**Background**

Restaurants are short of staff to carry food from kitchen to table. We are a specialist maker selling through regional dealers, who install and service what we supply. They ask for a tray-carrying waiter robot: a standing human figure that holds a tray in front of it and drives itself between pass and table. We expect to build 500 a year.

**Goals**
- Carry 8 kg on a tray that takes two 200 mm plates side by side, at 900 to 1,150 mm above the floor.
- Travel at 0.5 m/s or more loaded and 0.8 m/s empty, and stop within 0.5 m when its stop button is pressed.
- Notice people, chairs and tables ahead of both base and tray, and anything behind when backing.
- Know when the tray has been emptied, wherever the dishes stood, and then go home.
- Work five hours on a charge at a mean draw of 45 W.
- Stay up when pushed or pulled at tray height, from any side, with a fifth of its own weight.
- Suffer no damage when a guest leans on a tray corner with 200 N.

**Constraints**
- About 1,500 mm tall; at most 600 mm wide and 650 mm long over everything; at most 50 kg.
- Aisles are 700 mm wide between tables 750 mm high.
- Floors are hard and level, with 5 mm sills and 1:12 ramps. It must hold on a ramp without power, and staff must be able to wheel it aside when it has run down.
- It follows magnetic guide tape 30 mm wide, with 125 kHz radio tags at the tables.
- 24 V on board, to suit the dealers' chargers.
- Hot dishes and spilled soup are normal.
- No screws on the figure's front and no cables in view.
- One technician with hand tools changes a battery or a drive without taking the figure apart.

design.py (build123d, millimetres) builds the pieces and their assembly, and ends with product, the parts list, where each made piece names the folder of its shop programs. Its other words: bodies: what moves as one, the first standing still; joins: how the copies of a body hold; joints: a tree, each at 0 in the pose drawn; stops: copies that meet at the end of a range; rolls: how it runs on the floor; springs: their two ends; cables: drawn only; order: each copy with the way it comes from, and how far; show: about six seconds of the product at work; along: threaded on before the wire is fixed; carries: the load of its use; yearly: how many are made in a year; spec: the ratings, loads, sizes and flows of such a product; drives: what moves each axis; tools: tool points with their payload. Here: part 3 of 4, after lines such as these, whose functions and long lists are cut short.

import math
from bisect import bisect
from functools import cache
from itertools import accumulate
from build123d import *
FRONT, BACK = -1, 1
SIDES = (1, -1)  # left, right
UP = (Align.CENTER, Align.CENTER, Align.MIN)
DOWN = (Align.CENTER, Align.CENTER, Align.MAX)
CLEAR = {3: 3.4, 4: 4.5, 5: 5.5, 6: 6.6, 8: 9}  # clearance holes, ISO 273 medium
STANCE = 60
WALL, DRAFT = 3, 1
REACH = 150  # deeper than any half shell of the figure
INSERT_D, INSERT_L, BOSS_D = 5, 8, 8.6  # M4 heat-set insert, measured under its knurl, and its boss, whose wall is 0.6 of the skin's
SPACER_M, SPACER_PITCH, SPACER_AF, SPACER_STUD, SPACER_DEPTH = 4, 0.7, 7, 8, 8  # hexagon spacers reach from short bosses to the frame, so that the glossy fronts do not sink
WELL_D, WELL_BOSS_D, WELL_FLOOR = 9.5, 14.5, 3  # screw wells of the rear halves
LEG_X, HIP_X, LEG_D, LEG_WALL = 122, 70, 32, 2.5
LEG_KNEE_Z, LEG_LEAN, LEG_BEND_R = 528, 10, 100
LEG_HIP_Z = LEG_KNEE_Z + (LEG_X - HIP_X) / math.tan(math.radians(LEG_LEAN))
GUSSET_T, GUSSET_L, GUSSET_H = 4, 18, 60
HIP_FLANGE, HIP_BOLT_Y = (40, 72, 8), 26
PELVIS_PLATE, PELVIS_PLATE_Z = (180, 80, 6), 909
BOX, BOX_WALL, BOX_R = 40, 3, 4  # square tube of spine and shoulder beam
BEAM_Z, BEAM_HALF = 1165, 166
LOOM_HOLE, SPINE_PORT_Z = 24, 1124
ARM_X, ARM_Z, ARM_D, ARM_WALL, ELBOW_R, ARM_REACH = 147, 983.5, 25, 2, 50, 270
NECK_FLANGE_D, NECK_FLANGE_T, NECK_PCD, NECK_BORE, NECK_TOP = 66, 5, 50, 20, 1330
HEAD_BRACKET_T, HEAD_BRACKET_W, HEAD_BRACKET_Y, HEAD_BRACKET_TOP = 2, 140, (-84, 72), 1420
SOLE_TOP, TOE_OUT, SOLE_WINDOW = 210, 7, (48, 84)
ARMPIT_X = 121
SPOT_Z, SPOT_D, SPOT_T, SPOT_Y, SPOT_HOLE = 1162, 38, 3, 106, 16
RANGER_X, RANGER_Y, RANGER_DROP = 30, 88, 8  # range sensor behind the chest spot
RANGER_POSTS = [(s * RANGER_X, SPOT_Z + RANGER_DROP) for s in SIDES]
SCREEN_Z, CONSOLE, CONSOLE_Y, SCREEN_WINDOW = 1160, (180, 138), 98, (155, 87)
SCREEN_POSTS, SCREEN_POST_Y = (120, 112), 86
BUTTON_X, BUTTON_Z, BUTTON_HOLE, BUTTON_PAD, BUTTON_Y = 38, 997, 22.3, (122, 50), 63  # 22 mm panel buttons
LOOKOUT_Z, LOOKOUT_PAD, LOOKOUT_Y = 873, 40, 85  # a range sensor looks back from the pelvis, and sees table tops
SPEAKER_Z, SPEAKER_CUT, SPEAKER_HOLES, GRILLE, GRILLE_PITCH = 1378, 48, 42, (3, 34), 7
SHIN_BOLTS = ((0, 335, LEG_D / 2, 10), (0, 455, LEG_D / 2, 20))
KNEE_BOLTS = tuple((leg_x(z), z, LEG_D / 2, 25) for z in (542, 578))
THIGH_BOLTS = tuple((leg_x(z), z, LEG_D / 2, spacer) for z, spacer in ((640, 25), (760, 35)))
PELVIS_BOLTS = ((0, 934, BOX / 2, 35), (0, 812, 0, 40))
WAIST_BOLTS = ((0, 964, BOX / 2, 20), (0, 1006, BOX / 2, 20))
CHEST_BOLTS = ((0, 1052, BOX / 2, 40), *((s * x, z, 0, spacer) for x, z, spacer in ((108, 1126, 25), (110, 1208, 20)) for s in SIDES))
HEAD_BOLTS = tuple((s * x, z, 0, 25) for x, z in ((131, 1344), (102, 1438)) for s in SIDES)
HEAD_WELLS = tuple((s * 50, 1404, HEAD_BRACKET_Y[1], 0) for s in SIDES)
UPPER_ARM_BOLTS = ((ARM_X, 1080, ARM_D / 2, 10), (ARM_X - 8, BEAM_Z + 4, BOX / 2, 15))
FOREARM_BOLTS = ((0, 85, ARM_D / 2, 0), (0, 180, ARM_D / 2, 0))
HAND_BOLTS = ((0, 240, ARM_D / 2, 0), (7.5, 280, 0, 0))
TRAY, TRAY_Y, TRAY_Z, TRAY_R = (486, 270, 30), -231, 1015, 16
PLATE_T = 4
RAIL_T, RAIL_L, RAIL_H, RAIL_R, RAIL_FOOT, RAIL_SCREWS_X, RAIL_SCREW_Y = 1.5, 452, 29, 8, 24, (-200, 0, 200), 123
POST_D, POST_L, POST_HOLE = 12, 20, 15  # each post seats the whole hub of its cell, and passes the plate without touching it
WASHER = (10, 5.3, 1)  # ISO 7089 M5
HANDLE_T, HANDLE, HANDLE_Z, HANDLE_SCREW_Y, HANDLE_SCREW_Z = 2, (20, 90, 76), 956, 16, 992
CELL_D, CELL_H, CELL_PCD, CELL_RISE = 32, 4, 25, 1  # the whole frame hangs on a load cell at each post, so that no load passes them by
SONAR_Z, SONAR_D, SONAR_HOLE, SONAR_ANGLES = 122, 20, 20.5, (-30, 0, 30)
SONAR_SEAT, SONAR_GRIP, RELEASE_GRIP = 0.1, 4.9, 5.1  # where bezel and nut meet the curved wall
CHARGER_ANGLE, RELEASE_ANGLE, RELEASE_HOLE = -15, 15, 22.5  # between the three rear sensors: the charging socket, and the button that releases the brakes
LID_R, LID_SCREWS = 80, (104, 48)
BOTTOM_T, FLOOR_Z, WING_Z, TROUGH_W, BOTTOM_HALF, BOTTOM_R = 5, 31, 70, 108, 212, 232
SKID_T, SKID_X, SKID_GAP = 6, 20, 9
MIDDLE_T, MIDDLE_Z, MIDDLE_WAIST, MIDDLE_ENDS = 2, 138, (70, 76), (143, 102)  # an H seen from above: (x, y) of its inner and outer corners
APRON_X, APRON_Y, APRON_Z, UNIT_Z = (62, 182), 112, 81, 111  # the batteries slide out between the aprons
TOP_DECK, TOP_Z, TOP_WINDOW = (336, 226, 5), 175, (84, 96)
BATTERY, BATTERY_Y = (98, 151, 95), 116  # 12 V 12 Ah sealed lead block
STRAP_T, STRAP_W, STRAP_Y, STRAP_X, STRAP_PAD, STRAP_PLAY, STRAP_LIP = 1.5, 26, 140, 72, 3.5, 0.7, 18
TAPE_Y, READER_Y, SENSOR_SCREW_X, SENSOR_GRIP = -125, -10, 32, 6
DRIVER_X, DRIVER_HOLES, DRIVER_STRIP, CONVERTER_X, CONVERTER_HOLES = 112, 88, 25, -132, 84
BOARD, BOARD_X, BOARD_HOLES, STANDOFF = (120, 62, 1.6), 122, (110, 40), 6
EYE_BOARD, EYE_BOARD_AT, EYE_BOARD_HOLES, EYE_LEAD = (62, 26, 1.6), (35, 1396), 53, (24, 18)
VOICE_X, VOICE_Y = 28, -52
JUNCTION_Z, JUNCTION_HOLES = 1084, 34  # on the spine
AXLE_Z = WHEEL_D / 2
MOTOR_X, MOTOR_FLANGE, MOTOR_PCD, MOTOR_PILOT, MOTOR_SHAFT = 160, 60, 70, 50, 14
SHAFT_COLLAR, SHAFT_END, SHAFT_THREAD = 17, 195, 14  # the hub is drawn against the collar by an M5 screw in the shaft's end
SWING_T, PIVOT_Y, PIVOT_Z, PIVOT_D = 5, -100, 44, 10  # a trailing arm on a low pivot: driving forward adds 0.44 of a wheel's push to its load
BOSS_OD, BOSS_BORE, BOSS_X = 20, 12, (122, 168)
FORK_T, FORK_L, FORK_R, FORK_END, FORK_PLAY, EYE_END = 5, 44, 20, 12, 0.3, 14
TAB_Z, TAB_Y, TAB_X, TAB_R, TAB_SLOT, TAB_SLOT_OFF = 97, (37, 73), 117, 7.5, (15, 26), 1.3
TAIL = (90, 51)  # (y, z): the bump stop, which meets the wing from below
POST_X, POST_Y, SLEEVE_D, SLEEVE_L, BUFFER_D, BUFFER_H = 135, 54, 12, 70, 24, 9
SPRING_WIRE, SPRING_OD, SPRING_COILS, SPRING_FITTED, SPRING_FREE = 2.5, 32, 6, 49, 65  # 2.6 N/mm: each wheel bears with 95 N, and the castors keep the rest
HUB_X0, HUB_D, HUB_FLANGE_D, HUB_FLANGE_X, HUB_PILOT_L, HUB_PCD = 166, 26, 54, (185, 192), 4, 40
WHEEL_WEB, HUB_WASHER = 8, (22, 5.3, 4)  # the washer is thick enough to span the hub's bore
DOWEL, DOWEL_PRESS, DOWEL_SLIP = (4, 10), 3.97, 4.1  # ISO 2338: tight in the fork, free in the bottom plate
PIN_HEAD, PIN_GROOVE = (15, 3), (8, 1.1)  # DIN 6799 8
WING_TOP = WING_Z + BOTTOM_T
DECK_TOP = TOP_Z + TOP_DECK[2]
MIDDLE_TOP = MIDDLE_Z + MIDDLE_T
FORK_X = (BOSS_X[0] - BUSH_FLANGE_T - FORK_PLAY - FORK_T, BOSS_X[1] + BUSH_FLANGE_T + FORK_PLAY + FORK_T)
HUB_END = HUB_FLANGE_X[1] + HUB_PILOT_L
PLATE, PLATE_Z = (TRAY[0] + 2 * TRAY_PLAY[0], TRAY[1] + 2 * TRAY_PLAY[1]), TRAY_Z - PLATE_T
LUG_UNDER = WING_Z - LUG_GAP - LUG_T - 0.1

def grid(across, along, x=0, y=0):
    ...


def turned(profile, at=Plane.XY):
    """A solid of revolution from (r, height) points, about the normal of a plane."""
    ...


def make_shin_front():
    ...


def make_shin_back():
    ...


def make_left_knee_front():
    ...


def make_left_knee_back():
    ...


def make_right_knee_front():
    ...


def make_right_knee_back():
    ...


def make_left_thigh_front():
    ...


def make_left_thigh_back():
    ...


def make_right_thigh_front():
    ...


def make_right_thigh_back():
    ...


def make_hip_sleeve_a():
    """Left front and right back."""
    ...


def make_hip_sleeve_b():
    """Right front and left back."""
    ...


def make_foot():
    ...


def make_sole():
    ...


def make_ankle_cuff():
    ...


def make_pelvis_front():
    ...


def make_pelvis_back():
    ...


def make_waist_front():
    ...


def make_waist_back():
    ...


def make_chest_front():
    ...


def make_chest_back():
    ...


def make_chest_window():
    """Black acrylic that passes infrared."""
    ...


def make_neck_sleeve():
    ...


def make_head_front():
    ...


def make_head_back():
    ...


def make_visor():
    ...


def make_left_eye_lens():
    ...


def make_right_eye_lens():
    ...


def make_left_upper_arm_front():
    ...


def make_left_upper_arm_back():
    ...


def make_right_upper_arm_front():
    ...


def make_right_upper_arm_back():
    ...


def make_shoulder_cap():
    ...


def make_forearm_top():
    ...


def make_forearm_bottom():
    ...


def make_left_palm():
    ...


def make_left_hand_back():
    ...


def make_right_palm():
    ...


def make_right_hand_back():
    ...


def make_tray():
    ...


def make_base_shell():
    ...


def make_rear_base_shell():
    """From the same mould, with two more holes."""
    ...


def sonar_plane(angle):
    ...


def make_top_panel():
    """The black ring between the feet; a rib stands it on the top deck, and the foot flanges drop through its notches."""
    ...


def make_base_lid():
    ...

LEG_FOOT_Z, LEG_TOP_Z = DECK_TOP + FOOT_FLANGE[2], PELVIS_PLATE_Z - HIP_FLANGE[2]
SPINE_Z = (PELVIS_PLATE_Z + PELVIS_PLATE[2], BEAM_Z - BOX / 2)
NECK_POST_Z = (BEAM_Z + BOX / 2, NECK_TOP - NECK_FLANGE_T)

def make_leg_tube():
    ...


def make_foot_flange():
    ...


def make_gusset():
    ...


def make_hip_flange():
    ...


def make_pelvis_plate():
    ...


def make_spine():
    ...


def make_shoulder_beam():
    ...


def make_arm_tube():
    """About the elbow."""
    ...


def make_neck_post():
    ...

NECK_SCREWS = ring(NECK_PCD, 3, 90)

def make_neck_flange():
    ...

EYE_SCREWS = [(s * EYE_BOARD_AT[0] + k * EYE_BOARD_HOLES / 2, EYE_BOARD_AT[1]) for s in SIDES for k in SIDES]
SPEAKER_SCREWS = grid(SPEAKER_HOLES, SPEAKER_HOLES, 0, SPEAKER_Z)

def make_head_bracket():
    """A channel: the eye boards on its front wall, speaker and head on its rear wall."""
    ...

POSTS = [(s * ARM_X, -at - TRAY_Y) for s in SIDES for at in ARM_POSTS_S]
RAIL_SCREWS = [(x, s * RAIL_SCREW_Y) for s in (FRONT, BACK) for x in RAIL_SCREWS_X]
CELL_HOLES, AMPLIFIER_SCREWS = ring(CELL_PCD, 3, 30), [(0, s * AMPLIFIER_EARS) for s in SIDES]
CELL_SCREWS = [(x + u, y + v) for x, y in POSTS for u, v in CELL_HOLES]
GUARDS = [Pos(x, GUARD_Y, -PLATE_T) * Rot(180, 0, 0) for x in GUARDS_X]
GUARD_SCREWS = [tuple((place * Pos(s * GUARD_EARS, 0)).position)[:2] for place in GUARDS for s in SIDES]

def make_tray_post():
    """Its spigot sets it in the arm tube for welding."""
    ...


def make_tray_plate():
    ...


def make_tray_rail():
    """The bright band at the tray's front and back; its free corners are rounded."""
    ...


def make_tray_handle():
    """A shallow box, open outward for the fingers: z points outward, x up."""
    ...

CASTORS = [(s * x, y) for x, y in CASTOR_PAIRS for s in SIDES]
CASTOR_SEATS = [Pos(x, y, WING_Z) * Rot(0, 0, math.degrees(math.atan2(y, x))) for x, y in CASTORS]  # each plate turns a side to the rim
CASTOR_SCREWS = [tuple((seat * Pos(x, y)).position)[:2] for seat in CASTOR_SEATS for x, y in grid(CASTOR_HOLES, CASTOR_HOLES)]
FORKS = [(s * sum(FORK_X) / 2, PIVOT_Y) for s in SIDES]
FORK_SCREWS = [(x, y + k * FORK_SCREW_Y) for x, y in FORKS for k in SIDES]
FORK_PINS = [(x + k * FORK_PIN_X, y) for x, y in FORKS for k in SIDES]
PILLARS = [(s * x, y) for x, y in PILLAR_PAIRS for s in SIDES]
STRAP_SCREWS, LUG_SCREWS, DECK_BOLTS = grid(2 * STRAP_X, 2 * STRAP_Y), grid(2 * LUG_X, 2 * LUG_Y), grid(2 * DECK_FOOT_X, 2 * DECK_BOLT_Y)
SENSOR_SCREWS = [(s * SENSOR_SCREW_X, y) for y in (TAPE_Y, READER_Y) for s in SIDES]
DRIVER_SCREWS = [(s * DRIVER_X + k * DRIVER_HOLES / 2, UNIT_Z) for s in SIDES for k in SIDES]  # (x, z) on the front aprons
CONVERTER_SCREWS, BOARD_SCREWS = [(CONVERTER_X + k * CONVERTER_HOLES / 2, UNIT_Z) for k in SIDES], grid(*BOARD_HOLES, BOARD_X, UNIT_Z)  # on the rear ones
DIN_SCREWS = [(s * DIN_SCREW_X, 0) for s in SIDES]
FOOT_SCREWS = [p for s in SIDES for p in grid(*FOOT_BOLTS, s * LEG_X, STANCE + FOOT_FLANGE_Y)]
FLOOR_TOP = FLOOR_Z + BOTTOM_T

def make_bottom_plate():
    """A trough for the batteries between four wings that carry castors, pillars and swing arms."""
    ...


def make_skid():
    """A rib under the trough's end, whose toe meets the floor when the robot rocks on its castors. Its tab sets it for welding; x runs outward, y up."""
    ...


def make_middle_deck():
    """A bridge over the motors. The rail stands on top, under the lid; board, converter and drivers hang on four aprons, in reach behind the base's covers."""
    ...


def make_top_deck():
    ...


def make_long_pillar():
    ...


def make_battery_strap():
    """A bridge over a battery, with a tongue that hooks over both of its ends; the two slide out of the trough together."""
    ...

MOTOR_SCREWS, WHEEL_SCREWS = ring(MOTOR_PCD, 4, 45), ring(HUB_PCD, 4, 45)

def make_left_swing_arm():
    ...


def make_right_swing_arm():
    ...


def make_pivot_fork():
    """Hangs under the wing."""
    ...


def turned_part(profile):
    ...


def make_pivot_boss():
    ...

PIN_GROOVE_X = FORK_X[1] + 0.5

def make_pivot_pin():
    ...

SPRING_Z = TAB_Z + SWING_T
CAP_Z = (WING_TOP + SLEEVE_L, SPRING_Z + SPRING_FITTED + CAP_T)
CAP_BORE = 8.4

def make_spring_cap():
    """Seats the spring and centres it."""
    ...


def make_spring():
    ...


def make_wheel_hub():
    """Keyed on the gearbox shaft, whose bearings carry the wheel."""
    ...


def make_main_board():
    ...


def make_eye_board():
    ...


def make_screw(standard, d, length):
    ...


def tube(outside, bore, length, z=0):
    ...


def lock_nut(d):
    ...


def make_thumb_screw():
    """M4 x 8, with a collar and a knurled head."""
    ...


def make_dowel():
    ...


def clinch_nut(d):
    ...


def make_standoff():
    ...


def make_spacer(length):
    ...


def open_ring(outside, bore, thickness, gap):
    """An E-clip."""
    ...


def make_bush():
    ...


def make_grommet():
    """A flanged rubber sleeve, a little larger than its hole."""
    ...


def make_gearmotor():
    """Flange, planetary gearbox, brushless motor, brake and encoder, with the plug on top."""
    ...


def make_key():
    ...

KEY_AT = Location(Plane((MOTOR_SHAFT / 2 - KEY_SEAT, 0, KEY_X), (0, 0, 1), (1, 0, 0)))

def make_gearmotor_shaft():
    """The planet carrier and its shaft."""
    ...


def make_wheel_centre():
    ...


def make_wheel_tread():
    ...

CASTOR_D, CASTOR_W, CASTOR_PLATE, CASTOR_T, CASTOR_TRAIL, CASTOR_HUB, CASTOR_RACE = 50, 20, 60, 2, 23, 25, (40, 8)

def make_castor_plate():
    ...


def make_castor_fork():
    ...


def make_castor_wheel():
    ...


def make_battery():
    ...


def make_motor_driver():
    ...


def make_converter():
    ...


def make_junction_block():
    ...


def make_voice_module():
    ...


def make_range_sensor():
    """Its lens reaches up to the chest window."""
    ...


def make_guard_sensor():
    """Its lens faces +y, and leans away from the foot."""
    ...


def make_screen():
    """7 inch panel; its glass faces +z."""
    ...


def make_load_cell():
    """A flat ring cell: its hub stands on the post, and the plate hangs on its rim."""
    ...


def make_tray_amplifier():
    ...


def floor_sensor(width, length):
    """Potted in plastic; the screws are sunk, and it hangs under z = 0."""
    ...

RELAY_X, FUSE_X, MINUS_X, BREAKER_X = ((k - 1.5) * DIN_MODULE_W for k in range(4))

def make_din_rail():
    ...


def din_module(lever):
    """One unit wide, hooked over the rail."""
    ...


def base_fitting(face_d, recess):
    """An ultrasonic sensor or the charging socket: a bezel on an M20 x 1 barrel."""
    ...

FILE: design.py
def make_speaker():
    with BuildPart() as speaker:
        with BuildSketch():
            RectangleRounded(52, 52, 5)
            with GridLocations(SPEAKER_HOLES, SPEAKER_HOLES, 2, 2):
                Circle(CLEAR[3] / 2, mode=Mode.SUBTRACT)
        extrude(amount=1)
        add(turned([(0, 0), (23.4, 0), (20, -18), (20, -32), (0, -32)]))  # basket and magnet
        add(turned([(0, 1), (22, 1), (6, -11), (0, -8)]), mode=Mode.SUBTRACT)  # cone
    return speaker.part


BUTTON_D, STOP_TRAVEL = 22, 5


def make_stop_body():
    return turned_part([(0, -13), (BUTTON_D / 2, -13), (BUTTON_D / 2, 0), (14.75, 0), (14.75, 10), (13.75, 11), (9.15, 11), (9.15, 5), (0, 5)])


def make_stop_head():
    with BuildPart() as head:
        with Locations((0, 0, 20)):
            Cylinder(20, 19, align=UP)
        fillet(head.edges().group_by(Axis.Z)[-1], 9.5)
        with Locations((0, 0, 5 + STOP_TRAVEL)):
            Cylinder(9, 12, align=UP)
    return head.part


def make_stop_contacts():
    with BuildPart() as contacts:
        with Locations((0, 0, -13)):
            Box(29.5, 29.5, 6, align=DOWN)
        with Locations((0, 0, -19)):
            with GridLocations(10, 0, 2, 1):
                Box(9.7, 38, 28, align=DOWN)
    return contacts.part


def make_power_button():
    return turned_part([(0, -36), (8, -36), (8, -22), (BUTTON_D / 2, -22), (BUTTON_D / 2, 0), (12.5, 0), (11.5, 2), (8.5, 2), (8.5, 1.4), (7.5, 1.4), (7.5, 2), (0, 2)])


def fixing_ring(d):
    """The fluted nut of a panel fitting."""
    with BuildPart() as nut:
        Cylinder(d / 2 + 3.5, 6, align=DOWN)
        with PolarLocations(d / 2 + 3.5, 12):
            Cylinder(1.4, 6, align=DOWN, mode=Mode.SUBTRACT)
        Cylinder(d / 2, 6, align=DOWN, mode=Mode.SUBTRACT)
    return nut.part


# ---------------------------------------------------------------- Places

X, Y, Z = (1, 0, 0), (0, 1, 0), (0, 0, 1)
NX, NY, NZ = (-1, 0, 0), (0, -1, 0), (0, 0, -1)
FIGURE = Pos(0, STANCE, 0)
TRAY_AT = FIGURE * Pos(0, TRAY_Y, TRAY_Z)
ABOUT = Rot(0, 0, 180)
TURNS = (Rot(0, 0, 0), ABOUT)


def facing(point, way, x_dir=None):
    return Location(Plane(origin=point, x_dir=x_dir, z_dir=way))


def on_top(points, z, way=Z):
    return [facing((x, y, z), way) for x, y in points]


def outward(s, x=0, y=0, z=AXLE_Z):
    """z points outward on that side, x up."""
    return facing((s * x, y, z), (s, 0, 0), Z)


def on_apron(points, side, out=0, way=1):
    """z points outward (or inward) at those (x, z) of the front or rear aprons."""
    return [facing((x, side * (APRON_Y + out), z), (0, way * side, 0), X) for x, z in points]


SHINS = [FIGURE * Pos(s * LEG_X, 0, 0) for s in SIDES]
FEET = [place * Rot(0, 0, s * TOE_OUT) for s, place in zip(SIDES, SHINS)]
ELBOWS = [FIGURE * Pos(s * ARM_X, 0, ARM_Z) for s in SIDES]
FOREARMS = [place * facing((0, 0, 0), NY, NX) for place in ELBOWS]
CASTORS_AT = [Pos(x, y, WING_Z) * Rot(0, 0, -90) for x, y in CASTORS]
SONARS = [turn * Location(sonar_plane(angle).offset(SONAR_SEAT)) for turn in TURNS for angle in SONAR_ANGLES]
CHARGER, RELEASE_AT = (ABOUT * Location(sonar_plane(angle).offset(SONAR_SEAT)) for angle in (CHARGER_ANGLE, RELEASE_ANGLE))
STOP_AT, POWER_AT = (FIGURE * facing((s * BUTTON_X, BUTTON_Y, BUTTON_Z), Y, X) for s in SIDES)
LOOKOUT_AT = FIGURE * facing((0, LOOKOUT_Y, LOOKOUT_Z), Y, X)
FRONT_WALL, REAR_WALL = HEAD_BRACKET_Y[0] + HEAD_BRACKET_T, HEAD_BRACKET_Y[1] - HEAD_BRACKET_T  # inside the head's bracket

BRACKET_NUTS = [FIGURE * place for place in (*(facing((x, FRONT_WALL, z), Y) for x, z in EYE_SCREWS), *(facing((x, REAR_WALL, z), NY) for x, z in SPEAKER_SCREWS), *on_top([(s * VOICE_X, VOICE_Y) for s in SIDES], NECK_TOP, NZ))]
HEAD_NUTS = [FIGURE * facing((x, REAR_WALL, z), NY) for x, z, *_ in HEAD_WELLS]
GROMMETS = [FIGURE * place for place in (*on_top([(s * LEG_X, 0) for s in SIDES], TOP_Z, NZ), *on_top([(s * HIP_X, 0) for s in SIDES], SPINE_Z[0]), facing((0, -BOX / 2, SPINE_PORT_Z), NY))]

# Every screw that closes two half shells: (the front half, the shell's place, x, z, y, spacer)
CLOSURES = [
    (front, place, s * x, z, y, spacer)
    for fronts, places, bolts in (
        (("Shin front-1", "Shin front-2"), SHINS, SHIN_BOLTS),
        (("Left knee front-1", "Right knee front-1"), (FIGURE, FIGURE), KNEE_BOLTS),
        (("Left thigh front-1", "Right thigh front-1"), (FIGURE, FIGURE), THIGH_BOLTS),
        (("Pelvis front-1",), (FIGURE,), PELVIS_BOLTS),
        (("Waist front-1",), (FIGURE,), WAIST_BOLTS),
        (("Chest front-1",), (FIGURE,), CHEST_BOLTS),
        (("Head front-1",), (FIGURE,), HEAD_BOLTS),
        (("Left upper arm front-1", "Right upper arm front-1"), (FIGURE, FIGURE), UPPER_ARM_BOLTS),
        (("Forearm top-1", "Forearm top-2"), FOREARMS, FOREARM_BOLTS),
        (("Left palm-1", "Right palm-1"), FOREARMS, HAND_BOLTS),
    )
    for s, front, place in zip(SIDES, fronts, places)
    for x, z, y, spacer in bolts
]
SPACER_LENGTHS = sorted({spacer for *_, spacer in CLOSURES if spacer})
SHELL_SCREWS = {"Leg screw": (LEG_D / 2, 40), "Trunk screw": (BOX / 2, 50), "Arm screw": (ARM_D / 2, 35), "Rim screw": (0, 10)}
INSERTS = [
    *((front, place * facing((x, -y - spacer, z), Y)) for front, place, x, z, y, spacer in CLOSURES),
    *(("Chest front-1", FIGURE * facing((x, -RANGER_Y, z), Y)) for x, z in RANGER_POSTS),
    *(("Chest back-1", FIGURE * facing((x, SCREEN_POST_Y, z), NY)) for x, z in grid(*SCREEN_POSTS, 0, SCREEN_Z)),
]


def shell_screws(name):
    half, length = SHELL_SCREWS[name]
    screw = make_screw("ISO4762", 4, length)
    return [place * facing((x, y + WELL_FLOOR, z), Y) * screw for _, place, x, z, y, _ in CLOSURES if y == half]


def spacers(length):
    standoff = make_spacer(length)
    return [place * facing((x, -y - length, z), Y, X) * standoff for _, place, x, z, y, spacer in CLOSURES if spacer == length]


def each(places, part):
    return [place * part for place in places]


if __name__ == "__main__":
    axles = [outward(s) for s in SIDES]
    pivots = [outward(s, 0, PIVOT_Y, PIVOT_Z) for s in SIDES]
    pins = [p * facing((0, 0, sum(FORK_X)), NZ, X) for p in pivots]  # head outward: each draws out under the rim
    posts = [(s * POST_X, POST_Y) for s in SIDES]
    batteries = [turn * Pos(0, -BATTERY_Y, FLOOR_TOP) for turn in TURNS]
    eye_y = HEAD_BRACKET_Y[0] - STANDOFF
    m3, m4, m8 = make_screw("ISO7045", 3, 6), make_screw("ISO7380", 4, 8), make_screw("ISO7380", 8, 16)
    m4_short, m5 = make_screw("ISO7380", 4, 6), make_screw("ISO7380", 5, 8)
    m4_pan, standoff = make_screw("ISO7045", 4, 8), make_standoff()

    assembly = Compound(children=[
        Pos() * make_bottom_plate(),  # Bottom plate-1
        *each([turn * facing((s * SKID_X, 0, 0), NX, NY) for turn in TURNS for s in SIDES], make_skid()),  # Skid
        *each(CASTOR_SEATS, make_castor_plate()),  # Castor plate
        *each(CASTORS_AT, make_castor_fork()),  # Castor fork
        *each(CASTORS_AT, make_castor_wheel()),  # Castor wheel
        *each(on_top(CASTOR_SCREWS, WING_Z - CASTOR_T, NZ), make_screw("ISO7380", 6, 8)),  # Castor screw
        *each([Pos(x, y, WING_Z) for x, y in FORKS], make_pivot_fork()),  # Pivot fork
        *each(on_top(FORK_SCREWS, WING_Z - FORK_T, NZ), make_screw("ISO4762", 5, 10)),  # Fork screw
        *each(on_top(FORK_PINS, WING_Z - FORK_T), make_dowel()),  # Fork pin
        Pos() * make_left_swing_arm(),  # Left swing arm-1
        Pos() * make_right_swing_arm(),  # Right swing arm-1
        *each(pivots, make_pivot_boss()),  # Pivot boss
        *each([p * facing((0, 0, x), way) for p in pivots for x, way in zip(BOSS_X, (NZ, Z))], make_bush()),  # Pivot bush
        *each(pins, make_pivot_pin()),  # Pivot pin
        *each([p * Pos(0, 0, PIN_GROOVE_X) for p in pins], open_ring(16, PIN_GROOVE[0], 1, 6.5)),  # Pivot clip
        *each(axles, make_gearmotor()),  # Gearmotor
        *each(axles, make_gearmotor_shaft()),  # Gearmotor shaft
        *each([a * KEY_AT for a in axles], make_key()),  # Key
        *each([a * p for a in axles for p in on_top(MOTOR_SCREWS, MOTOR_X + SWING_T)], make_screw("ISO4762", 5, 12)),  # Motor screw
        *each(axles, make_wheel_hub()),  # Wheel hub
        *each(axles, tube(*HUB_WASHER, HUB_END)),  # Hub washer
        *each([a * Pos(0, 0, HUB_END + HUB_WASHER[2]) for a in axles], make_screw("ISO4762", 5, 16)),  # Hub screw
        *each(axles, make_wheel_centre()),  # Wheel centre
        *each(axles, make_wheel_tread()),  # Wheel tread
        *each([a * p for a in axles for p in on_top(WHEEL_SCREWS, HUB_FLANGE_X[1] + WHEEL_WEB)], make_screw("ISO4762", 5, 16)),  # Wheel screw
        *each(on_top(posts, WING_TOP), tube(BUFFER_D, SLEEVE_D - 0.4, BUFFER_H)),  # Buffer
        *each(on_top(posts, WING_TOP), tube(SLEEVE_D, CAP_BORE, SLEEVE_L)),  # Guide sleeve
        *each(on_top(posts, SPRING_Z), make_spring()),  # Spring
        *each(on_top(posts, CAP_Z[0]), make_spring_cap()),  # Spring cap
        *each(on_top(posts, WING_Z, NZ), make_screw("ISO4762", 8, 100)),  # Spring bolt
        *each(on_top(posts, CAP_Z[1]), lock_nut(8)),  # Spring nut
        Pos(0, TAPE_Y, FLOOR_Z) * floor_sensor(120, 24),  # Tape sensor-1
        Pos(0, READER_Y, FLOOR_Z) * floor_sensor(84, 56),  # Tag reader-1
        *each(on_top(SENSOR_SCREWS, FLOOR_Z - SENSOR_GRIP, NZ), make_screw("ISO7380", 4, 10)),  # Sensor screw
        *each(batteries, make_battery()),  # Battery
        *each([Pos(0, s * STRAP_Y, FLOOR_TOP + BATTERY[2]) for s in (FRONT, BACK)], Part() + Box(BATTERY[0] - 8, STRAP_W, STRAP_PAD, align=UP)),  # Battery pad
        *each([turn * Pos(0, -STRAP_Y, WING_TOP) for turn in TURNS], make_battery_strap()),  # Battery strap
        *each(on_top(STRAP_SCREWS, WING_TOP + STRAP_T), m5),  # Strap screw
        *each(on_top(PILLARS, WING_TOP), make_long_pillar()),  # Long pillar
        *each(on_top(PILLARS, WING_Z, NZ), m8),  # Pillar screw
        Pos() * make_middle_deck(),  # Middle deck-1
        Pos(0, 0, TOP_Z) * make_top_deck(),  # Top deck-1
        *each(on_top(DECK_BOLTS, WING_TOP + MIDDLE_T), m5),  # Deck bolt
        *each(on_top(PILLARS, DECK_TOP), m8),  # Deck screw
        *each(on_apron(BOARD_SCREWS, BACK, -MIDDLE_T, -1) + BRACKET_NUTS, clinch_nut(3)),  # Small clinch nut
        *each(on_apron(DRIVER_SCREWS, FRONT, -MIDDLE_T, -1) + on_apron(CONVERTER_SCREWS, BACK, -MIDDLE_T, -1) + on_top(DIN_SCREWS, MIDDLE_Z, NZ) + HEAD_NUTS, clinch_nut(4)),  # Large clinch nut
        *each(GROMMETS, make_grommet()),  # Grommet
        *each(on_apron([(s * DRIVER_X, UNIT_Z) for s in SIDES], FRONT), make_motor_driver()),  # Motor driver
        on_apron([(CONVERTER_X, UNIT_Z)], BACK)[0] * make_converter(),  # Converter-1
        Pos(0, 0, MIDDLE_TOP) * make_din_rail(),  # Mounting rail-1
        *each(on_apron(DRIVER_SCREWS, FRONT, 3) + on_apron(CONVERTER_SCREWS, BACK, 3) + on_top(DIN_SCREWS, MIDDLE_TOP + 1), m4),  # Unit screw
        Pos(BREAKER_X, 0, MIDDLE_TOP) * din_module((8, 8, 8)),  # Breaker-1
        Pos(MINUS_X, 0, MIDDLE_TOP) * din_module((14, 36, 1)),  # Minus block-1
        Pos(FUSE_X, 0, MIDDLE_TOP) * din_module((12, 30, 3)),  # Fuse holder-1
        Pos(RELAY_X, 0, MIDDLE_TOP) * din_module((6, 4, 1)),  # Motor relay-1
        *each(on_apron(BOARD_SCREWS, BACK) + [FIGURE * facing((x, HEAD_BRACKET_Y[0], z), NY) for x, z in EYE_SCREWS], standoff),  # Standoff
        on_apron([(BOARD_X, UNIT_Z)], BACK, STANDOFF)[0] * make_main_board(),  # Main board-1
        *each([FIGURE * facing((s * EYE_BOARD_AT[0], eye_y, EYE_BOARD_AT[1]), NY, X) for s in SIDES], make_eye_board()),  # Eye board
        *each(on_apron(BOARD_SCREWS, BACK, STANDOFF + BOARD[2]) + [FIGURE * facing((x, eye_y - EYE_BOARD[2], z), NY) for x, z in EYE_SCREWS], m3),  # Board screw
        Pos() * make_base_shell(),  # Base shell-1
        ABOUT * make_rear_base_shell(),  # Rear base shell-1
        *each(SONARS, base_fitting(15, 1)),  # Ultrasonic sensor
        CHARGER * base_fitting(14, 12),  # Charging socket-1
        RELEASE_AT * make_power_button(),  # Brake release button-1
        *each([*(place * Pos(0, 0, -SONAR_GRIP) for place in (*SONARS, CHARGER)), LOOKOUT_AT * Pos(0, 0, -WALL)], fixing_ring(SONAR_D)),  # Sensor nut
        *each(on_top(LUG_SCREWS, LUG_UNDER, NZ), make_thumb_screw()),  # Lug screw
        Pos() * make_top_panel(),  # Top panel-1
        Pos() * make_base_lid(),  # Base lid-1
        *each(on_top(grid(*LID_SCREWS), DECK_TOP + WELL_FLOOR), m4_pan),  # Lid screw
        *each([FIGURE * turn for turn in TURNS], make_leg_tube()),  # Leg tube
        *each([place * Pos(0, 0, DECK_TOP) for place in SHINS], make_foot_flange()),  # Foot flange
        *each([place * turn * facing((-GUSSET_T / 2, LEG_D / 2, LEG_FOOT_Z), X, Y) for place in SHINS for turn in TURNS], make_gusset()),  # Gusset
        *each([FIGURE * Pos(s * HIP_X, 0, LEG_TOP_Z) for s in SIDES], make_hip_flange()),  # Hip flange
        *each(on_top(FOOT_SCREWS, LEG_FOOT_Z), make_screw("ISO7380", 8, 25)),  # Foot bolt
        *each(on_top(FOOT_SCREWS, TOP_Z, NZ), lock_nut(8)),  # Foot nut
        FIGURE * Pos(0, 0, PELVIS_PLATE_Z) * make_pelvis_plate(),  # Pelvis plate-1
        *each(on_top(grid(2 * HIP_X, 2 * HIP_BOLT_Y, 0, STANCE), SPINE_Z[0]), make_screw("ISO4762", 8, 16)),  # Hip bolt
        FIGURE * make_spine(),  # Spine-1
        FIGURE * Pos(0, 0, BEAM_Z) * make_shoulder_beam(),  # Shoulder beam-1
        *each(ELBOWS, make_arm_tube()),  # Arm tube
        FIGURE * Pos(0, 0, NECK_POST_Z[0]) * make_neck_post(),  # Neck post-1
        FIGURE * Pos(0, 0, NECK_POST_Z[1]) * make_neck_flange(),  # Neck flange-1
        FIGURE * make_head_bracket(),  # Head bracket-1
        *each([FIGURE * p for p in on_top(NECK_SCREWS, NECK_TOP + HEAD_BRACKET_T)], m5),  # Neck screw
        FIGURE * Pos(0, VOICE_Y, NECK_TOP + HEAD_BRACKET_T) * make_voice_module(),  # Voice module-1
        FIGURE * facing((0, HEAD_BRACKET_Y[1], SPEAKER_Z), Y, X) * make_speaker(),  # Speaker-1
        FIGURE * facing((0, -BOX / 2, JUNCTION_Z), NY, X) * make_junction_block(),  # Junction block-1
        *each([FIGURE * p for p in on_top([(s * VOICE_X, VOICE_Y) for s in SIDES], NECK_TOP + HEAD_BRACKET_T + 2)], m3),  # Voice screw
        *each([FIGURE * facing((x, HEAD_BRACKET_Y[1] + 1, z), Y) for x, z in SPEAKER_SCREWS], m3),  # Speaker screw
        *each([FIGURE * facing((0, -BOX / 2 - 2, JUNCTION_Z + s * JUNCTION_HOLES / 2), NY) for s in SIDES], m3),  # Junction screw
        *each(FEET, make_sole()),  # Sole
        *each(FEET, make_foot()),  # Foot
        *each(FEET, make_ankle_cuff()),  # Ankle cuff
        *each(SHINS, make_shin_front()),  # Shin front
        *each(SHINS, make_shin_back()),  # Shin back
        FIGURE * make_left_knee_front(),  # Left knee front-1
        FIGURE * make_left_knee_back(),  # Left knee back-1
        FIGURE * make_right_knee_front(),  # Right knee front-1
        FIGURE * make_right_knee_back(),  # Right knee back-1
        FIGURE * make_left_thigh_front(),  # Left thigh front-1
        FIGURE * make_left_thigh_back(),  # Left thigh back-1
        FIGURE * make_right_thigh_front(),  # Right thigh front-1
        FIGURE * make_right_thigh_back(),  # Right thigh back-1
        *each([FIGURE * turn for turn in TURNS], make_hip_sleeve_a()),  # Hip sleeve A
        *each([FIGURE * turn for turn in TURNS], make_hip_sleeve_b()),  # Hip sleeve B
        FIGURE * make_pelvis_front(),  # Pelvis front-1
        FIGURE * make_pelvis_back(),  # Pelvis back-1
        LOOKOUT_AT * base_fitting(15, 1),  # Pelvis sensor-1
        FIGURE * make_waist_front(),  # Waist front-1
        FIGURE * make_waist_back(),  # Waist back-1
        STOP_AT * make_stop_body(),  # Stop button-1
        STOP_AT * make_stop_head(),  # Stop button head-1
        STOP_AT * make_stop_contacts(),  # Stop button contacts-1
        POWER_AT * make_power_button(),  # Power button-1
        *each([place * Pos(0, 0, -grip) for place, grip in ((STOP_AT, WALL), (POWER_AT, WALL), (RELEASE_AT, RELEASE_GRIP))], fixing_ring(BUTTON_D)),  # Button nut
        FIGURE * make_chest_front(),  # Chest front-1
        FIGURE * make_chest_back(),  # Chest back-1
        FIGURE * facing((0, SPOT_T - SPOT_Y, SPOT_Z), NY) * make_chest_window(),  # Chest window-1
        FIGURE * facing((0, 2 - RANGER_Y, RANGER_POSTS[0][1]), NY, X) * make_range_sensor(),  # Range sensor-1
        FIGURE * facing((0, SCREEN_POST_Y - 2, SCREEN_Z), Y, X) * make_screen(),  # Screen-1
        *each([FIGURE * facing((x, 2 - RANGER_Y, z), Y) for x, z in RANGER_POSTS] + [FIGURE * facing((x, SCREEN_POST_Y - 2, z), NY) for x, z in grid(*SCREEN_POSTS, 0, SCREEN_Z)], m4_pan),  # Chest unit screw
        *each([FIGURE * turn for turn in TURNS], make_neck_sleeve()),  # Neck sleeve
        FIGURE * make_head_front(),  # Head front-1
        FIGURE * make_head_back(),  # Head back-1
        *each([FIGURE * facing((x, y + WELL_FLOOR, z), Y) for x, z, y, _ in HEAD_WELLS], m4_pan),  # Head screw
        FIGURE * make_visor(),  # Visor-1
        FIGURE * make_left_eye_lens(),  # Left eye lens-1
        FIGURE * make_right_eye_lens(),  # Right eye lens-1
        FIGURE * make_left_upper_arm_front(),  # Left upper arm front-1
        FIGURE * make_left_upper_arm_back(),  # Left upper arm back-1
        FIGURE * make_right_upper_arm_front(),  # Right upper arm front-1
        FIGURE * make_right_upper_arm_back(),  # Right upper arm back-1
        *each([FIGURE * turn * Pos(ARMPIT_X, 0, 0) * Rot(0, 0, -90) for turn in TURNS], make_shoulder_cap()),  # Shoulder cap
        *each(FOREARMS, make_forearm_top()),  # Forearm top
        *each(FOREARMS, make_forearm_bottom()),  # Forearm bottom
        FOREARMS[0] * make_left_palm(),  # Left palm-1
        FOREARMS[0] * make_left_hand_back(),  # Left hand back-1
        FOREARMS[1] * make_right_palm(),  # Right palm-1
        FOREARMS[1] * make_right_hand_back(),  # Right hand back-1
        *each([place for _, place in INSERTS], tube(INSERT_D, 4, INSERT_L, -INSERT_L)),  # Insert
        *spacers(10),  # Spacer 10
        *spacers(15),  # Spacer 15
        *spacers(20),  # Spacer 20
        *spacers(25),  # Spacer 25
        *spacers(35),  # Spacer 35
        *spacers(40),  # Spacer 40
        *shell_screws("Leg screw"),  # Leg screw
        *shell_screws("Trunk screw"),  # Trunk screw
        *shell_screws("Arm screw"),  # Arm screw
        *shell_screws("Rim screw"),  # Rim screw
        *each([TRAY_AT * p for p in on_top(POSTS, CELL_RISE - POST_L)], make_tray_post()),  # Tray post
        TRAY_AT * make_tray_plate(),  # Tray plate-1
        *each([TRAY_AT * p for p in on_top(POSTS, CELL_H)], tube(*WASHER)),  # Post washer
        *each([TRAY_AT * p for p in on_top(POSTS, CELL_H + WASHER[2])], make_screw("ISO7380", 5, 16)),  # Post screw
        *each([TRAY_AT * turn for turn in TURNS], make_tray_rail()),  # Tray rail
        *each([TRAY_AT * p for p in on_top(RAIL_SCREWS, RAIL_T)], m4_short),  # Rail screw
        *each([outward(s, PLATE[0] / 2, STANCE + TRAY_Y, HANDLE_Z + HANDLE[2] / 2) for s in SIDES], make_tray_handle()),  # Tray handle
        *each([outward(s, PLATE[0] / 2 + HANDLE_T, STANCE + TRAY_Y + k * HANDLE_SCREW_Y, HANDLE_SCREW_Z) for s in SIDES for k in SIDES], m4_short),  # Handle screw
        *each([TRAY_AT * Pos(x, y) for x, y in POSTS], make_load_cell()),  # Tray sensor
        *each([TRAY_AT * p for p in on_top(CELL_SCREWS, CELL_H)], make_screw("ISO7045", 3, 8)),  # Cell screw
        TRAY_AT * make_tray_amplifier(),  # Tray amplifier-1
        *each([TRAY_AT * place for place in GUARDS], make_guard_sensor()),  # Guard sensor
        *each([TRAY_AT * p for p in on_top(AMPLIFIER_SCREWS, 2) + on_top(GUARD_SCREWS, -PLATE_T - 2, NZ)], m3),  # Tray unit screw
        TRAY_AT * make_tray(),  # Tray-1
    ])


# ---------------------------------------------------------------- Product

WHITE, BLACK = "#f4f4f2 plastic", "#141416 plastic"
MADE = {
    ("ABS", WHITE): ["Base shell", "Rear base shell", "Foot", "Shin front", "Shin back", "Left knee front", "Left knee back", "Right knee front", "Right knee back", "Left thigh front", "Left thigh back", "Right thigh front", "Right thigh back", "Pelvis front", "Pelvis back", "Chest front", "Chest back", "Head front", "Head back", "Shoulder cap", "Forearm top", "Forearm bottom", "Left palm", "Left hand back", "Right palm", "Right hand back"],
    ("ABS", BLACK): ["Top panel", "Base lid", "Sole", "Ankle cuff", "Hip sleeve A", "Hip sleeve B", "Waist front", "Waist back", "Neck sleeve", "Left upper arm front", "Left upper arm back", "Right upper arm front", "Right upper arm back"],
    ("PC", BLACK): ["Visor"],
    ("acrylic", BLACK): ["Chest window"],
    ("acrylic", "#1c46c8 plastic"): ["Left eye lens", "Right eye lens"],
    ("PP", "#1e1e1e plastic"): ["Tray"],
    ("aluminium 5052-H32", "black paint"): ["Tray plate"],
    ("stainless steel 304", "stainless steel"): ["Tray rail", "Tray handle"],
    ("mild steel S235", "black paint"): ["Leg tube", "Foot flange", "Gusset", "Hip flange", "Pelvis plate", "Spine", "Shoulder beam", "Arm tube", "Neck post", "Neck flange", "Top deck", "Tray post"],
    ("mild steel S235", "white paint"): ["Bottom plate", "Skid"],
    ("mild steel S235", "zinc steel"): ["Middle deck", "Head bracket", "Battery strap", "Pivot fork", "Pivot boss"],
    ("structural steel S355", "zinc steel"): ["Left swing arm", "Right swing arm"],
    ("free-cutting steel 11SMnPb30", "zinc steel"): ["Long pillar", "Pivot pin"],
    ("steel C45", "blackened steel"): ["Wheel hub"],
    ("aluminium 6061-T6", "aluminium"): ["Spring cap"],
    ("spring steel", "blackened steel"): ["Spring"],
    ("FR4", "green plastic"): ["Main board", "Eye board"],
}
STANDARD = {  # screws in tapped steel are set with threadlocker
    "ISO7045 M3x6": ["Board screw", "Voice screw", "Speaker screw", "Junction screw", "Tray unit screw"],
    "ISO7045 M3x8": ["Cell screw"],
    "ISO7045 M4x8": ["Lid screw", "Chest unit screw", "Head screw"],
    **{f"ISO4762 M4x{length}": [name] for name, (_, length) in SHELL_SCREWS.items()},
    "ISO7380 M4x6": ["Rail screw", "Handle screw"],
    "ISO7380 M4x8": ["Unit screw"],
    "ISO7380 M4x10": ["Sensor screw"],
    "ISO7380 M5x8": ["Strap screw", "Deck bolt", "Neck screw"],
    "ISO7380 M5x16": ["Post screw"],
    "ISO7380 M6x8": ["Castor screw"],
    "ISO7380 M8x16": ["Pillar screw", "Deck screw"],
    "ISO7380 M8x25": ["Foot bolt"],
    "ISO4762 M5x10": ["Fork screw"],
    "ISO4762 M5x12": ["Motor screw"],
    "ISO4762 M5x16": ["Wheel screw", "Hub screw"],
    "ISO4762 M8x16": ["Hip bolt"],
    "ISO4762 M8x100": ["Spring bolt"],
    "ISO7040 M8": ["Spring nut", "Foot nut"],
    "ISO7089 M5": ["Post washer"],
    "ISO2338 4x10": ["Fork pin"],
    "CLINCH M3": ["Small clinch nut"],
    "CLINCH M4": ["Large clinch nut"],
    "INSERT M4x8": ["Insert"],
    "DIN6799 8": ["Pivot clip"],
}


def bought(name, material, finish, grams, *threads):
    return {"bought": name, "material": material, "finish": finish, "grams": grams, **({"threads": list(threads)} if threads else {})}


def thread(male, d, pitch, z0, z1, x=0, y=0):
    return {"male": male, "d": d, "pitch": pitch, "from": [x, y, z0], "to": [x, y, z1]}


GEARMOTOR = "brushless planetary gear motor 24 V 60 W, 25:1, 120 rpm, 3.8 N m, spring-applied brake 24 V 0.1 N m, Hall sensors and 500 line encoder, flange 60, sealed shaft 14 on two ball bearings for 400 N radial"
CASTOR = "swivel castor, top plate 60 x 60, 50 x 20 rubber, 40 kg"
WHEEL = "drive wheel 150 x 40, polyurethane on aluminium, pilot 25, 4 holes on 40"
STOP = "emergency stop button 22 mm, 40 mm head, twist release, 2 NC"
UNITS = {
    "Castor plate": bought(CASTOR, "zinc steel", "zinc steel", 86),
    "Castor fork": bought(CASTOR, "zinc steel", "zinc steel", 93),
    "Castor wheel": bought(CASTOR, "rubber", "grey", 33),
    "Gearmotor": bought(GEARMOTOR, "steel", "dark grey paint", 1750, *(thread(False, 5, 0.8, MOTOR_X, MOTOR_X - 10, x, y) for x, y in MOTOR_SCREWS)),
    "Gearmotor shaft": bought(GEARMOTOR, "steel", "bright steel", 100, thread(False, 5, 0.8, SHAFT_END, SHAFT_END - SHAFT_THREAD)),
    "Key": bought("parallel key DIN6885 A 5 x 5 x 16, steel C45", "steel C45", "bright steel", 2.93),
    "Wheel centre": bought(WHEEL, "aluminium", "aluminium", 400),
    "Wheel tread": bought(WHEEL, "polyurethane", "dark grey rubber", 300),
    "Pivot bush": bought("flanged plain bush 10 x 12 x 10, flange 18, plastic", "filled pa6 with solid lubricant", "dark grey plastic", 0.7),
    "Hub washer": bought("shaft end washer 22 x 5.3 x 4, hardened and tempered steel", "steel C45", "blackened steel", 11),
    "Lug screw": bought("knurled thumb screw M4 x 8, with collar, head 16 x 9.5", "stainless steel 303", "stainless steel", 8.4, thread(True, 4, 0.7, 0, -8)),
    "Buffer": bought("rubber buffer ring 24 x 11.6 x 9", "rubber", "black rubber", 4),
    "Guide sleeve": bought("spacer sleeve 12 x 8.4 x 70, steel", "zinc steel", "zinc steel", 32),
    "Standoff": bought("hexagon standoff M3 x 6, male and female, brass", "brass", "brass", 1.2, thread(True, 3, 0.5, 0, -5), thread(False, 3, 0.5, STANDOFF, 1)),
    **{
        f"Spacer {length}": bought(f"male-female hexagon standoff M4 x {length} + 8, 7 across flats, brass", "brass", "brass", round(0.36 * length, 1), thread(True, SPACER_M, SPACER_PITCH, -1.05, -SPACER_STUD), thread(False, SPACER_M, SPACER_PITCH, length, length - SPACER_DEPTH))
        for length in SPACER_LENGTHS
    },
    "Battery": bought("sealed lead-acid battery 12 V 12 Ah, 151 x 98 x 95, 6.3 tabs", "lead in ABS", "dark grey plastic", 3900),
    "Battery pad": bought("self-adhesive foam pad 90 x 26 x 5, squeezed to 3.5", "foam", "black rubber", 1),
    "Tape sensor": bought("magnetic tape guide sensor, 8 points, 12 V, RS-485", "ABS", BLACK, 90),

    "Tag reader": bought("RFID floor tag reader 125 kHz, 12 V, RS-485", "ABS", "grey plastic", 110),
    "Motor driver": bought("brushless servo driver 24 V, 5 A rated, 10 A peak, encoder input, quick-stop ramp when its enable input drops, brake terminals wired through, RS-485", "aluminium", "dark grey paint", 210),
    "Converter": bought("DC-DC converter 24 V to 12 V 3 A, potted", "aluminium", "aluminium", 140),
    "Mounting rail": bought("top-hat rail 35 x 7.5 x 76, EN 60715", "zinc steel", "zinc steel", 27),
    "Fuse holder": bought("rail fuse holder with 10 x 38 fuse 20 A, spring clip", "pa6", "light grey plastic", 65),
    "Breaker": bought("rail circuit breaker 25 A DC, one pole, spring clip", "pa6", "white plastic", 115),
    "Motor relay": bought("rail contactor 25 A, 2 NO, coil 24 V DC, spring clip", "pa6", "light grey plastic", 130),
    "Minus block": bought("rail distribution block 8 way 40 A, spring clip", "pa6", "blue plastic", 70),
    "Ultrasonic sensor": bought("ultrasonic range sensor 40 kHz, 12 V, RS-485, barrel M20 x 1", "ABS", "#2a2a2c plastic", 14, thread(True, SONAR_D, 1, -0.5, -19)),
    "Charging socket": bought("charging socket 24 V 2 A, keyed, with sense pin, barrel M20 x 1", "pa6", BLACK, 12, thread(True, SONAR_D, 1, -0.5, -19)),
    "Sensor nut": bought("fixing ring M20 x 1 for panel fittings", "pa6", "grey plastic", 3, thread(False, SONAR_D, 1, 0, -6)),
    "Grommet": bought("flanged rubber grommet for a 24 hole, bore 21", "rubber", "black rubber", 1),
    "Junction block": bought("junction block with six keyed sockets, 12 V 3 A and RS-485", "pa6", "light grey plastic", 25),
    "Voice module": bought("voice player module 12 V 3 W with two LED outputs, RS-485", "ABS", "blue plastic", 30),
    "Speaker": bought("voice speaker 2 inch with square flange, 8 ohm 3 W", "zinc steel", "dark grey paint", 106),
    "Range sensor": bought("infrared time-of-flight range sensor 12 V, RS-485", "ABS", BLACK, 12),
    "Pelvis sensor": bought("infrared time-of-flight range sensor, 8 x 8 zones over 60 degrees, 12 V, RS-485, barrel M20 x 1", "ABS", BLACK, 14, thread(True, SONAR_D, 1, -0.5, -19)),
    "Screen": bought("touch screen 7 inch, 12 V 4 W, RS-485, window 155 x 87", "glass", "#101828 plastic", 330),
    "Tray sensor": bought("flat ring load cell 50 kg, 32 x 4, overload 300 %", "stainless steel", "stainless steel", 18),
    "Tray amplifier": bought("summing amplifier for four load cells, 24 bit, potted, 12 V, RS-485, with three bus sockets", "ABS", BLACK, 20),
    "Guard sensor": bought("infrared time-of-flight range sensor, 8 x 8 zones over 60 degrees, in a 20 degree wedge housing, 12 V, RS-485", "ABS", BLACK, 10),
    "Stop button": bought(STOP, "pa6", "yellow plastic", 14, thread(True, BUTTON_D, 1.5, -0.5, -13)),
    "Stop button head": bought(STOP, "pa6", "red plastic", 14),
    "Stop button contacts": bought(STOP, "pa6", "grey plastic", 28),
    **{name: bought(f"panel push button 22 mm, latching, {colour} lit ring 24 V, 5 A", "stainless steel", "stainless steel", 32, thread(True, BUTTON_D, 1.5, -0.5, -22)) for name, colour in (("Power button", "blue"), ("Brake release button", "amber"))},
    "Button nut": bought("fixing ring M22 x 1.5 for panel buttons", "pa6", "grey plastic", 4, thread(False, BUTTON_D, 1.5, 0, -6)),
}
PIECES = {
    **{name: {"folder": name.lower().replace(" ", "_"), "material": material, "finish": finish} for (material, finish), names in MADE.items() for name in names},
    **{name: {"bought": standard} for standard, names in STANDARD.items() for name in names},
    **UNITS,
}


def some(name, count=1, lot=0):
    """The names of one lot of that many copies."""
    return [f"{name}-{lot * count + k + 1}" for k in range(count)]


def put(names, way=None, travel=40, **how):
    return {"put": [names] if isinstance(names, str) else names, **({"from": list(way), "travel": travel} if way else {}), **how}


def aside(name, steps, way=None, travel=40, **how):
    """Built as a group, then put in."""
    return [{"group": name, "steps": steps}, put(f"@{name}", way, travel, **how)]


def inserts_of(shell):
    return [f"Insert-{k + 1}" for k, (owner, _) in enumerate(INSERTS) if owner == shell]


def screws_into(shell):
    return [f"{name}-{k + 1}" for name, (half, _) in SHELL_SCREWS.items() for k, (front, *_) in enumerate(c for c in CLOSURES if c[4] == half) if front == shell]


def spacers_of(shell):
    return [f"Spacer {length}-{k + 1}" for length in SPACER_LENGTHS for k, (front, *_) in enumerate(c for c in CLOSURES if c[5] == length) if front == shell]


def swing_between(y, z, level):
    """The angle about the pivot that brings the point y, z up to that level."""
    dy, dz = y - PIVOT_Y, z - PIVOT_Z
    return round(math.degrees(math.asin((level - PIVOT_Z) / math.hypot(dy, dz)) - math.atan2(dz, dy)), 2)


# Loaded with 8 kg the robot weighs 53 kg. Its rear castors keep the floor up to 1.5 m/s2 of braking; the drivers ramp at 0.5 m/s2.
# It runs at 0.94 m/s with the tray weighed empty, at 0.6 loaded or backing, and at 0.3 where the main board's tilt sensor reads over 2 degrees.
# The stop button brakes it by the motors, at 1.1 m/s2 on the level (0.4 m empty, 0.16 loaded) and 0.5 on a slope (0.09 m); the brakes close a second later.
# At a friction of 0.6 the wheels push with 150 N, which takes the loaded front castors over a 5 mm strip from rest.
# Backing they push with only 90 N, so it turns on the spot and takes sills and ramps forward; a tag lies ahead of each.
BUMP = swing_between(*TAIL, WING_Z)
DROOP = -swing_between(POST_Y + math.sqrt(BUFFER_D**2 - TAB_SLOT[0] ** 2) / 2, WING_TOP + BUFFER_H, TAB_Z)
HANDS = [(0, 1, "left", "Left"), (1, -1, "right", "Right")]  # lot, side and names
BODIES, JOINS, JOINTS, STOPS, SPRINGS, DRIVES = {"chassis": ["Bottom plate-1"]}, [], [], [], [], []

# ---- Chassis: skids, castors, and each drive unit on its pivot
ORDER = [put("Bottom plate-1"), put(some("Skid", 4), NZ)]
JOINS += [[skid, "Bottom plate-1", "weld"] for skid in some("Skid", 4)]  # MIG, a 4 mm fillet on each side, under the trough
for k, (x, y) in enumerate(CASTORS):
    n = k + 1
    BODIES |= {f"castor fork {n}": [f"Castor fork-{n}"], f"castor wheel {n}": [f"Castor wheel-{n}"]}
    JOINTS += [
        {"name": f"swivel {n}", "type": "hinge", "on": "chassis", "moves": f"castor fork {n}", "at": [x, y, WING_Z - CASTOR_T], "axis": Z},
        {"name": f"castor {n}", "type": "hinge", "on": f"castor fork {n}", "moves": f"castor wheel {n}", "at": [x, y + CASTOR_TRAIL, CASTOR_D / 2], "axis": X},
    ]
    ORDER += [put([f"Castor {part}-{n}" for part in ("plate", "fork", "wheel")], NZ, 80)]
ORDER += [put(some("Castor screw", 16), NZ, 18)]
DRIVE_UNITS = []  # with the covers off, each comes out again under the decks: its plug, its spring's bolt and two fork screws free it
for k, s, side, title in HANDS:
    n, out, inward, arm = k + 1, (s, 0, 0), (-s, 0, 0), f"{title} swing arm-1"
    bushes, pins = some("Pivot bush", 2, k), some("Fork pin", 2, k)
    BODIES[f"{side} swing"] = [arm, f"Pivot boss-{n}", *bushes, f"Gearmotor-{n}", *some("Motor screw", 4, k)]
    BODIES[f"{side} wheel"] = [f"Gearmotor shaft-{n}", f"Key-{n}", f"Wheel hub-{n}", f"Hub washer-{n}", f"Hub screw-{n}", f"Wheel centre-{n}", f"Wheel tread-{n}", *some("Wheel screw", 4, k)]
    JOINS += [[f"Pivot boss-{n}", arm, "weld"], *([bush, f"Pivot boss-{n}", "press"] for bush in bushes), *([pin, f"Pivot fork-{n}", "press"] for pin in pins)]
    JOINTS += [
        {"name": f"{side} suspension", "type": "hinge", "on": "chassis", "moves": f"{side} swing", "at": [s * sum(BOSS_X) / 2, PIVOT_Y, PIVOT_Z], "axis": X, "range": [DROOP, BUMP]},
        {"name": f"{side} drive", "type": "hinge", "on": f"{side} swing", "moves": f"{side} wheel", "at": [s * MOTOR_X, 0, AXLE_Z], "axis": X},
    ]
    STOPS += [{"joint": f"{side} suspension", "at": BUMP, "between": [arm, "Bottom plate-1"]}, {"joint": f"{side} suspension", "at": DROOP, "between": [arm, f"Buffer-{n}"]}]
    SPRINGS += [{"copy": f"Spring-{n}", "from": [f"{side} swing", [s * POST_X, POST_Y, SPRING_Z]], "to": ["chassis", [s * POST_X, POST_Y, SPRING_Z + SPRING_FITTED]]}]
    DRIVES += [{"joint": f"{side} drive", "by": [f"Gearmotor-{n}", f"Gearmotor shaft-{n}"], "rated": 3.8, "peak": 9, "speed": 720, "brake": True}]
    motor = [put([f"Gearmotor-{n}", f"Gearmotor shaft-{n}"]), put(f"Key-{n}", Z, 10)]
    drive = [put(arm), put(f"Pivot boss-{n}", inward), put(bushes[0], inward, 15), put(bushes[1], out, 15), *aside(f"{side} fork", [put(f"Pivot fork-{n}"), put(pins, Z, 12)], NY, 60), put(f"Pivot pin-{n}", out, 70), put(f"Pivot clip-{n}", Z, 20)]
    drive += [*aside(f"{side} motor", motor, inward, 50), put(some("Motor screw", 4, k), out), put(f"Wheel hub-{n}", out), put(f"Hub washer-{n}", out, 10), put(f"Hub screw-{n}", out, 25)]
    drive += [put([f"Wheel centre-{n}", f"Wheel tread-{n}"], out), put(some("Wheel screw", 4, k), out)]
    DRIVE_UNITS += [put(f"Buffer-{n}", Z), *aside(f"{side} drive unit", drive, path=[[0, 0, FORK_T - DOWEL[1] - 0.5], [s * 240, 0, 0]]), put(some("Fork screw", 2, k), NZ, 40)]

# ---- Chassis: sensors, batteries, decks and electrics; then the drive units and their springs
MODULES = ["Breaker-1", "Minus block-1", "Fuse holder-1", "Motor relay-1"]
JOINS += [[module, "Mounting rail-1", "clamp"] for module in MODULES]
JOINS += [[f"Battery pad-{n}", f"Battery strap-{n}", "glue"] for n in (1, 2)]
ORDER += [put(["Tape sensor-1", "Tag reader-1"], NZ), put(some("Sensor screw", 4), NZ, 20), put(some("Battery", 2), Z, 110)]
for n in (1, 2):
    ORDER += aside(f"strap {n}", [put(f"Battery strap-{n}"), put(f"Battery pad-{n}", NZ, 70)], Z, 70)
ORDER += [put(some("Strap screw", 4), Z, 12), put(some("Long pillar", 4), Z), put(some("Pillar screw", 4), NZ, 18)]
SMALL_NUTS, LARGE_NUTS = some("Small clinch nut", len(BOARD_SCREWS + BRACKET_NUTS)), some("Large clinch nut", len(DRIVER_SCREWS + CONVERTER_SCREWS + DIN_SCREWS + HEAD_NUTS))
DECK_NUTS = SMALL_NUTS[:4] + LARGE_NUTS[:-2]
JOINS += [[nut, "Middle deck-1" if nut in DECK_NUTS else "Head bracket-1", "press"] for nut in SMALL_NUTS + LARGE_NUTS]
JOINS += [[grommet, plate, "press"] for grommet, plate in zip(some("Grommet", 5), ("Top deck-1", "Top deck-1", "Pelvis plate-1", "Pelvis plate-1", "Spine-1"))]
ORDER += aside("middle deck", [put("Middle deck-1"), put(LARGE_NUTS[:4], Y, 5), put(SMALL_NUTS[:4] + LARGE_NUTS[4:6], NY, 5), put(LARGE_NUTS[6:8], NZ, 5)], Z, 110)
ORDER += [put(some("Deck bolt", 4), Z, 15), put("Mounting rail-1", Z), put(some("Unit screw", 2, 3), Z, 15)]
ORDER += [put(module, NX, 80) for module in MODULES]
ORDER += [put(some("Motor driver", 2), NY), put(some("Unit screw", 4), NY, 15), put("Converter-1", Y), put(some("Unit screw", 2, 2), Y, 15)]
ORDER += [put(some("Standoff", 4), Y, 10), put("Main board-1", Y), put(some("Board screw", 4), Y, 10)]
ORDER += DRIVE_UNITS
ORDER += [put(some(name, 2), Z, 110) for name in ("Guide sleeve", "Spring", "Spring cap")] + [put(some("Spring bolt", 2), NZ, 110), put(some("Spring nut", 2), Z, 15)]
ORDER += aside("top deck", [put("Top deck-1"), put(some("Grommet", 2), NZ, 10)], Z, 50)
ORDER += [put(some("Deck screw", 4), Z, 18), put("Top panel-1", Z, 50), put("Base lid-1", Z, 50), put(some("Lid screw", 4), Z)]

# ---- Frame: two welded legs with the feet threaded over them, then the welded upper frame and the head's bracket
for k, s, side, _ in HANDS:
    n, gussets = k + 1, some("Gusset", 2, k)
    JOINS += [[piece, f"Leg tube-{n}", "weld"] for piece in (f"Foot flange-{n}", *gussets, f"Hip flange-{n}")] + [[gusset, f"Foot flange-{n}", "weld"] for gusset in gussets]
    JOINS += [[f"Foot-{n}", f"Sole-{n}", "glue"], [f"Ankle cuff-{n}", f"Foot-{n}", "glue"]]
    JOINS += [[f"Sole-{n}", "Top panel-1", "glue"]]  # a bead of silicone seals the panel's notch against spills
    ORDER += aside(f"{side} leg", [put(f"Foot flange-{n}"), put(f"Leg tube-{n}", Z), put(gussets[0], Y), put(gussets[1], NY), put(f"Hip flange-{n}", Z)], Z, 60)
    ORDER += [put(some("Foot bolt", 4, k), Z, 30), put(some("Foot nut", 2, 2 * k), path=[[0, 0, -14.5], [s * 160, 0, 0]]), put(some("Foot nut", 2, 2 * k + 1), NZ, 15)]  # the front nuts pass over the wheel
    over_leg = [[0, 0, LEG_KNEE_Z - SOLE_TOP], [s * (HIP_X - LEG_X), 0, LEG_HIP_Z - LEG_KNEE_Z], [0, 0, 200]]
    ORDER += aside(f"{side} foot", [put(f"Sole-{n}"), put(f"Foot-{n}", Z), put(f"Ankle cuff-{n}", Z)], path=over_leg)
JOINS += [["Spine-1", "Pelvis plate-1", "weld"], ["Neck flange-1", "Neck post-1", "weld"], *([piece, "Shoulder beam-1", "weld"] for piece in ("Spine-1", "Neck post-1", *some("Arm tube", 2)))]
ORDER += aside("upper frame", [put("Pelvis plate-1"), put("Spine-1", Z), put("Shoulder beam-1", Z), put(some("Arm tube", 2), NZ), put(some("Tray post", 4), Z), put("Neck post-1", Z), put("Neck flange-1", Z)], Z)
JOINS += [[post, f"Arm tube-{k + 1}", "weld"] for k, *_ in HANDS for post in some("Tray post", 2, k)]
ORDER += [put(some("Hip bolt", 4), Z, 20), put(some("Grommet", 2, 1), Z, 10), put("Grommet-5", NY, 10), put("Junction block-1", NY), put(some("Junction screw", 2), NY, 10)]
ORDER += aside("head bracket", [put("Head bracket-1"), put(SMALL_NUTS[4:8], Y, 5), put(SMALL_NUTS[8:12] + LARGE_NUTS[-2:], NY, 5), put(SMALL_NUTS[12:], NZ, 5)], Z)
ORDER += [put(some("Neck screw", 3), Z, 12)]
ORDER += [put("Voice module-1", Z), put(some("Voice screw", 2), Z, 10), put("Speaker-1", Y), put(some("Speaker screw", 4), Y, 10)]
ORDER += [put(some("Standoff", 4, 1), NY, 10), put(some("Eye board", 2), NY), put(some("Board screw", 4, 1), NY, 10)]


# ---- Shells, from the feet upward
def close(front, back, fitted=(), fitted_back=(), ahead=NY, paths=None):
    """Two half shells, with what is fitted into them, and their screws."""
    behind, steps = tuple(-v for v in ahead), []
    for k, (shell, way, inside, parts) in enumerate(((front, ahead, behind, fitted), (back, behind, ahead, fitted_back))):
        parts = [*(put(names, inside, 12) for names in (inserts_of(shell), spacers_of(shell)) if names), *parts]
        how = {"path": paths[k]} if paths else {"way": way, "travel": 2 * REACH}
        steps += aside(shell.lower(), [put(shell), *parts], **how) if parts else [put(shell, **how)]
    return [*steps, put(screws_into(front), behind, 100)]


JOINS += [[f"Insert-{k + 1}", shell, "press"] for k, (shell, _) in enumerate(INSERTS)]
for k, s, side, title in HANDS:
    ORDER += close(f"Shin front-{k + 1}", f"Shin back-{k + 1}")
    ORDER += close(f"{title} knee front-1", f"{title} knee back-1") + close(f"{title} thigh front-1", f"{title} thigh back-1")
HIP_SLEEVES = {"Hip sleeve A-1": "Left thigh front-1", "Hip sleeve B-1": "Right thigh front-1", "Hip sleeve B-2": "Left thigh back-1", "Hip sleeve A-2": "Right thigh back-1"}
JOINS += [[sleeve, thigh, "glue"] for sleeve, thigh in HIP_SLEEVES.items()]
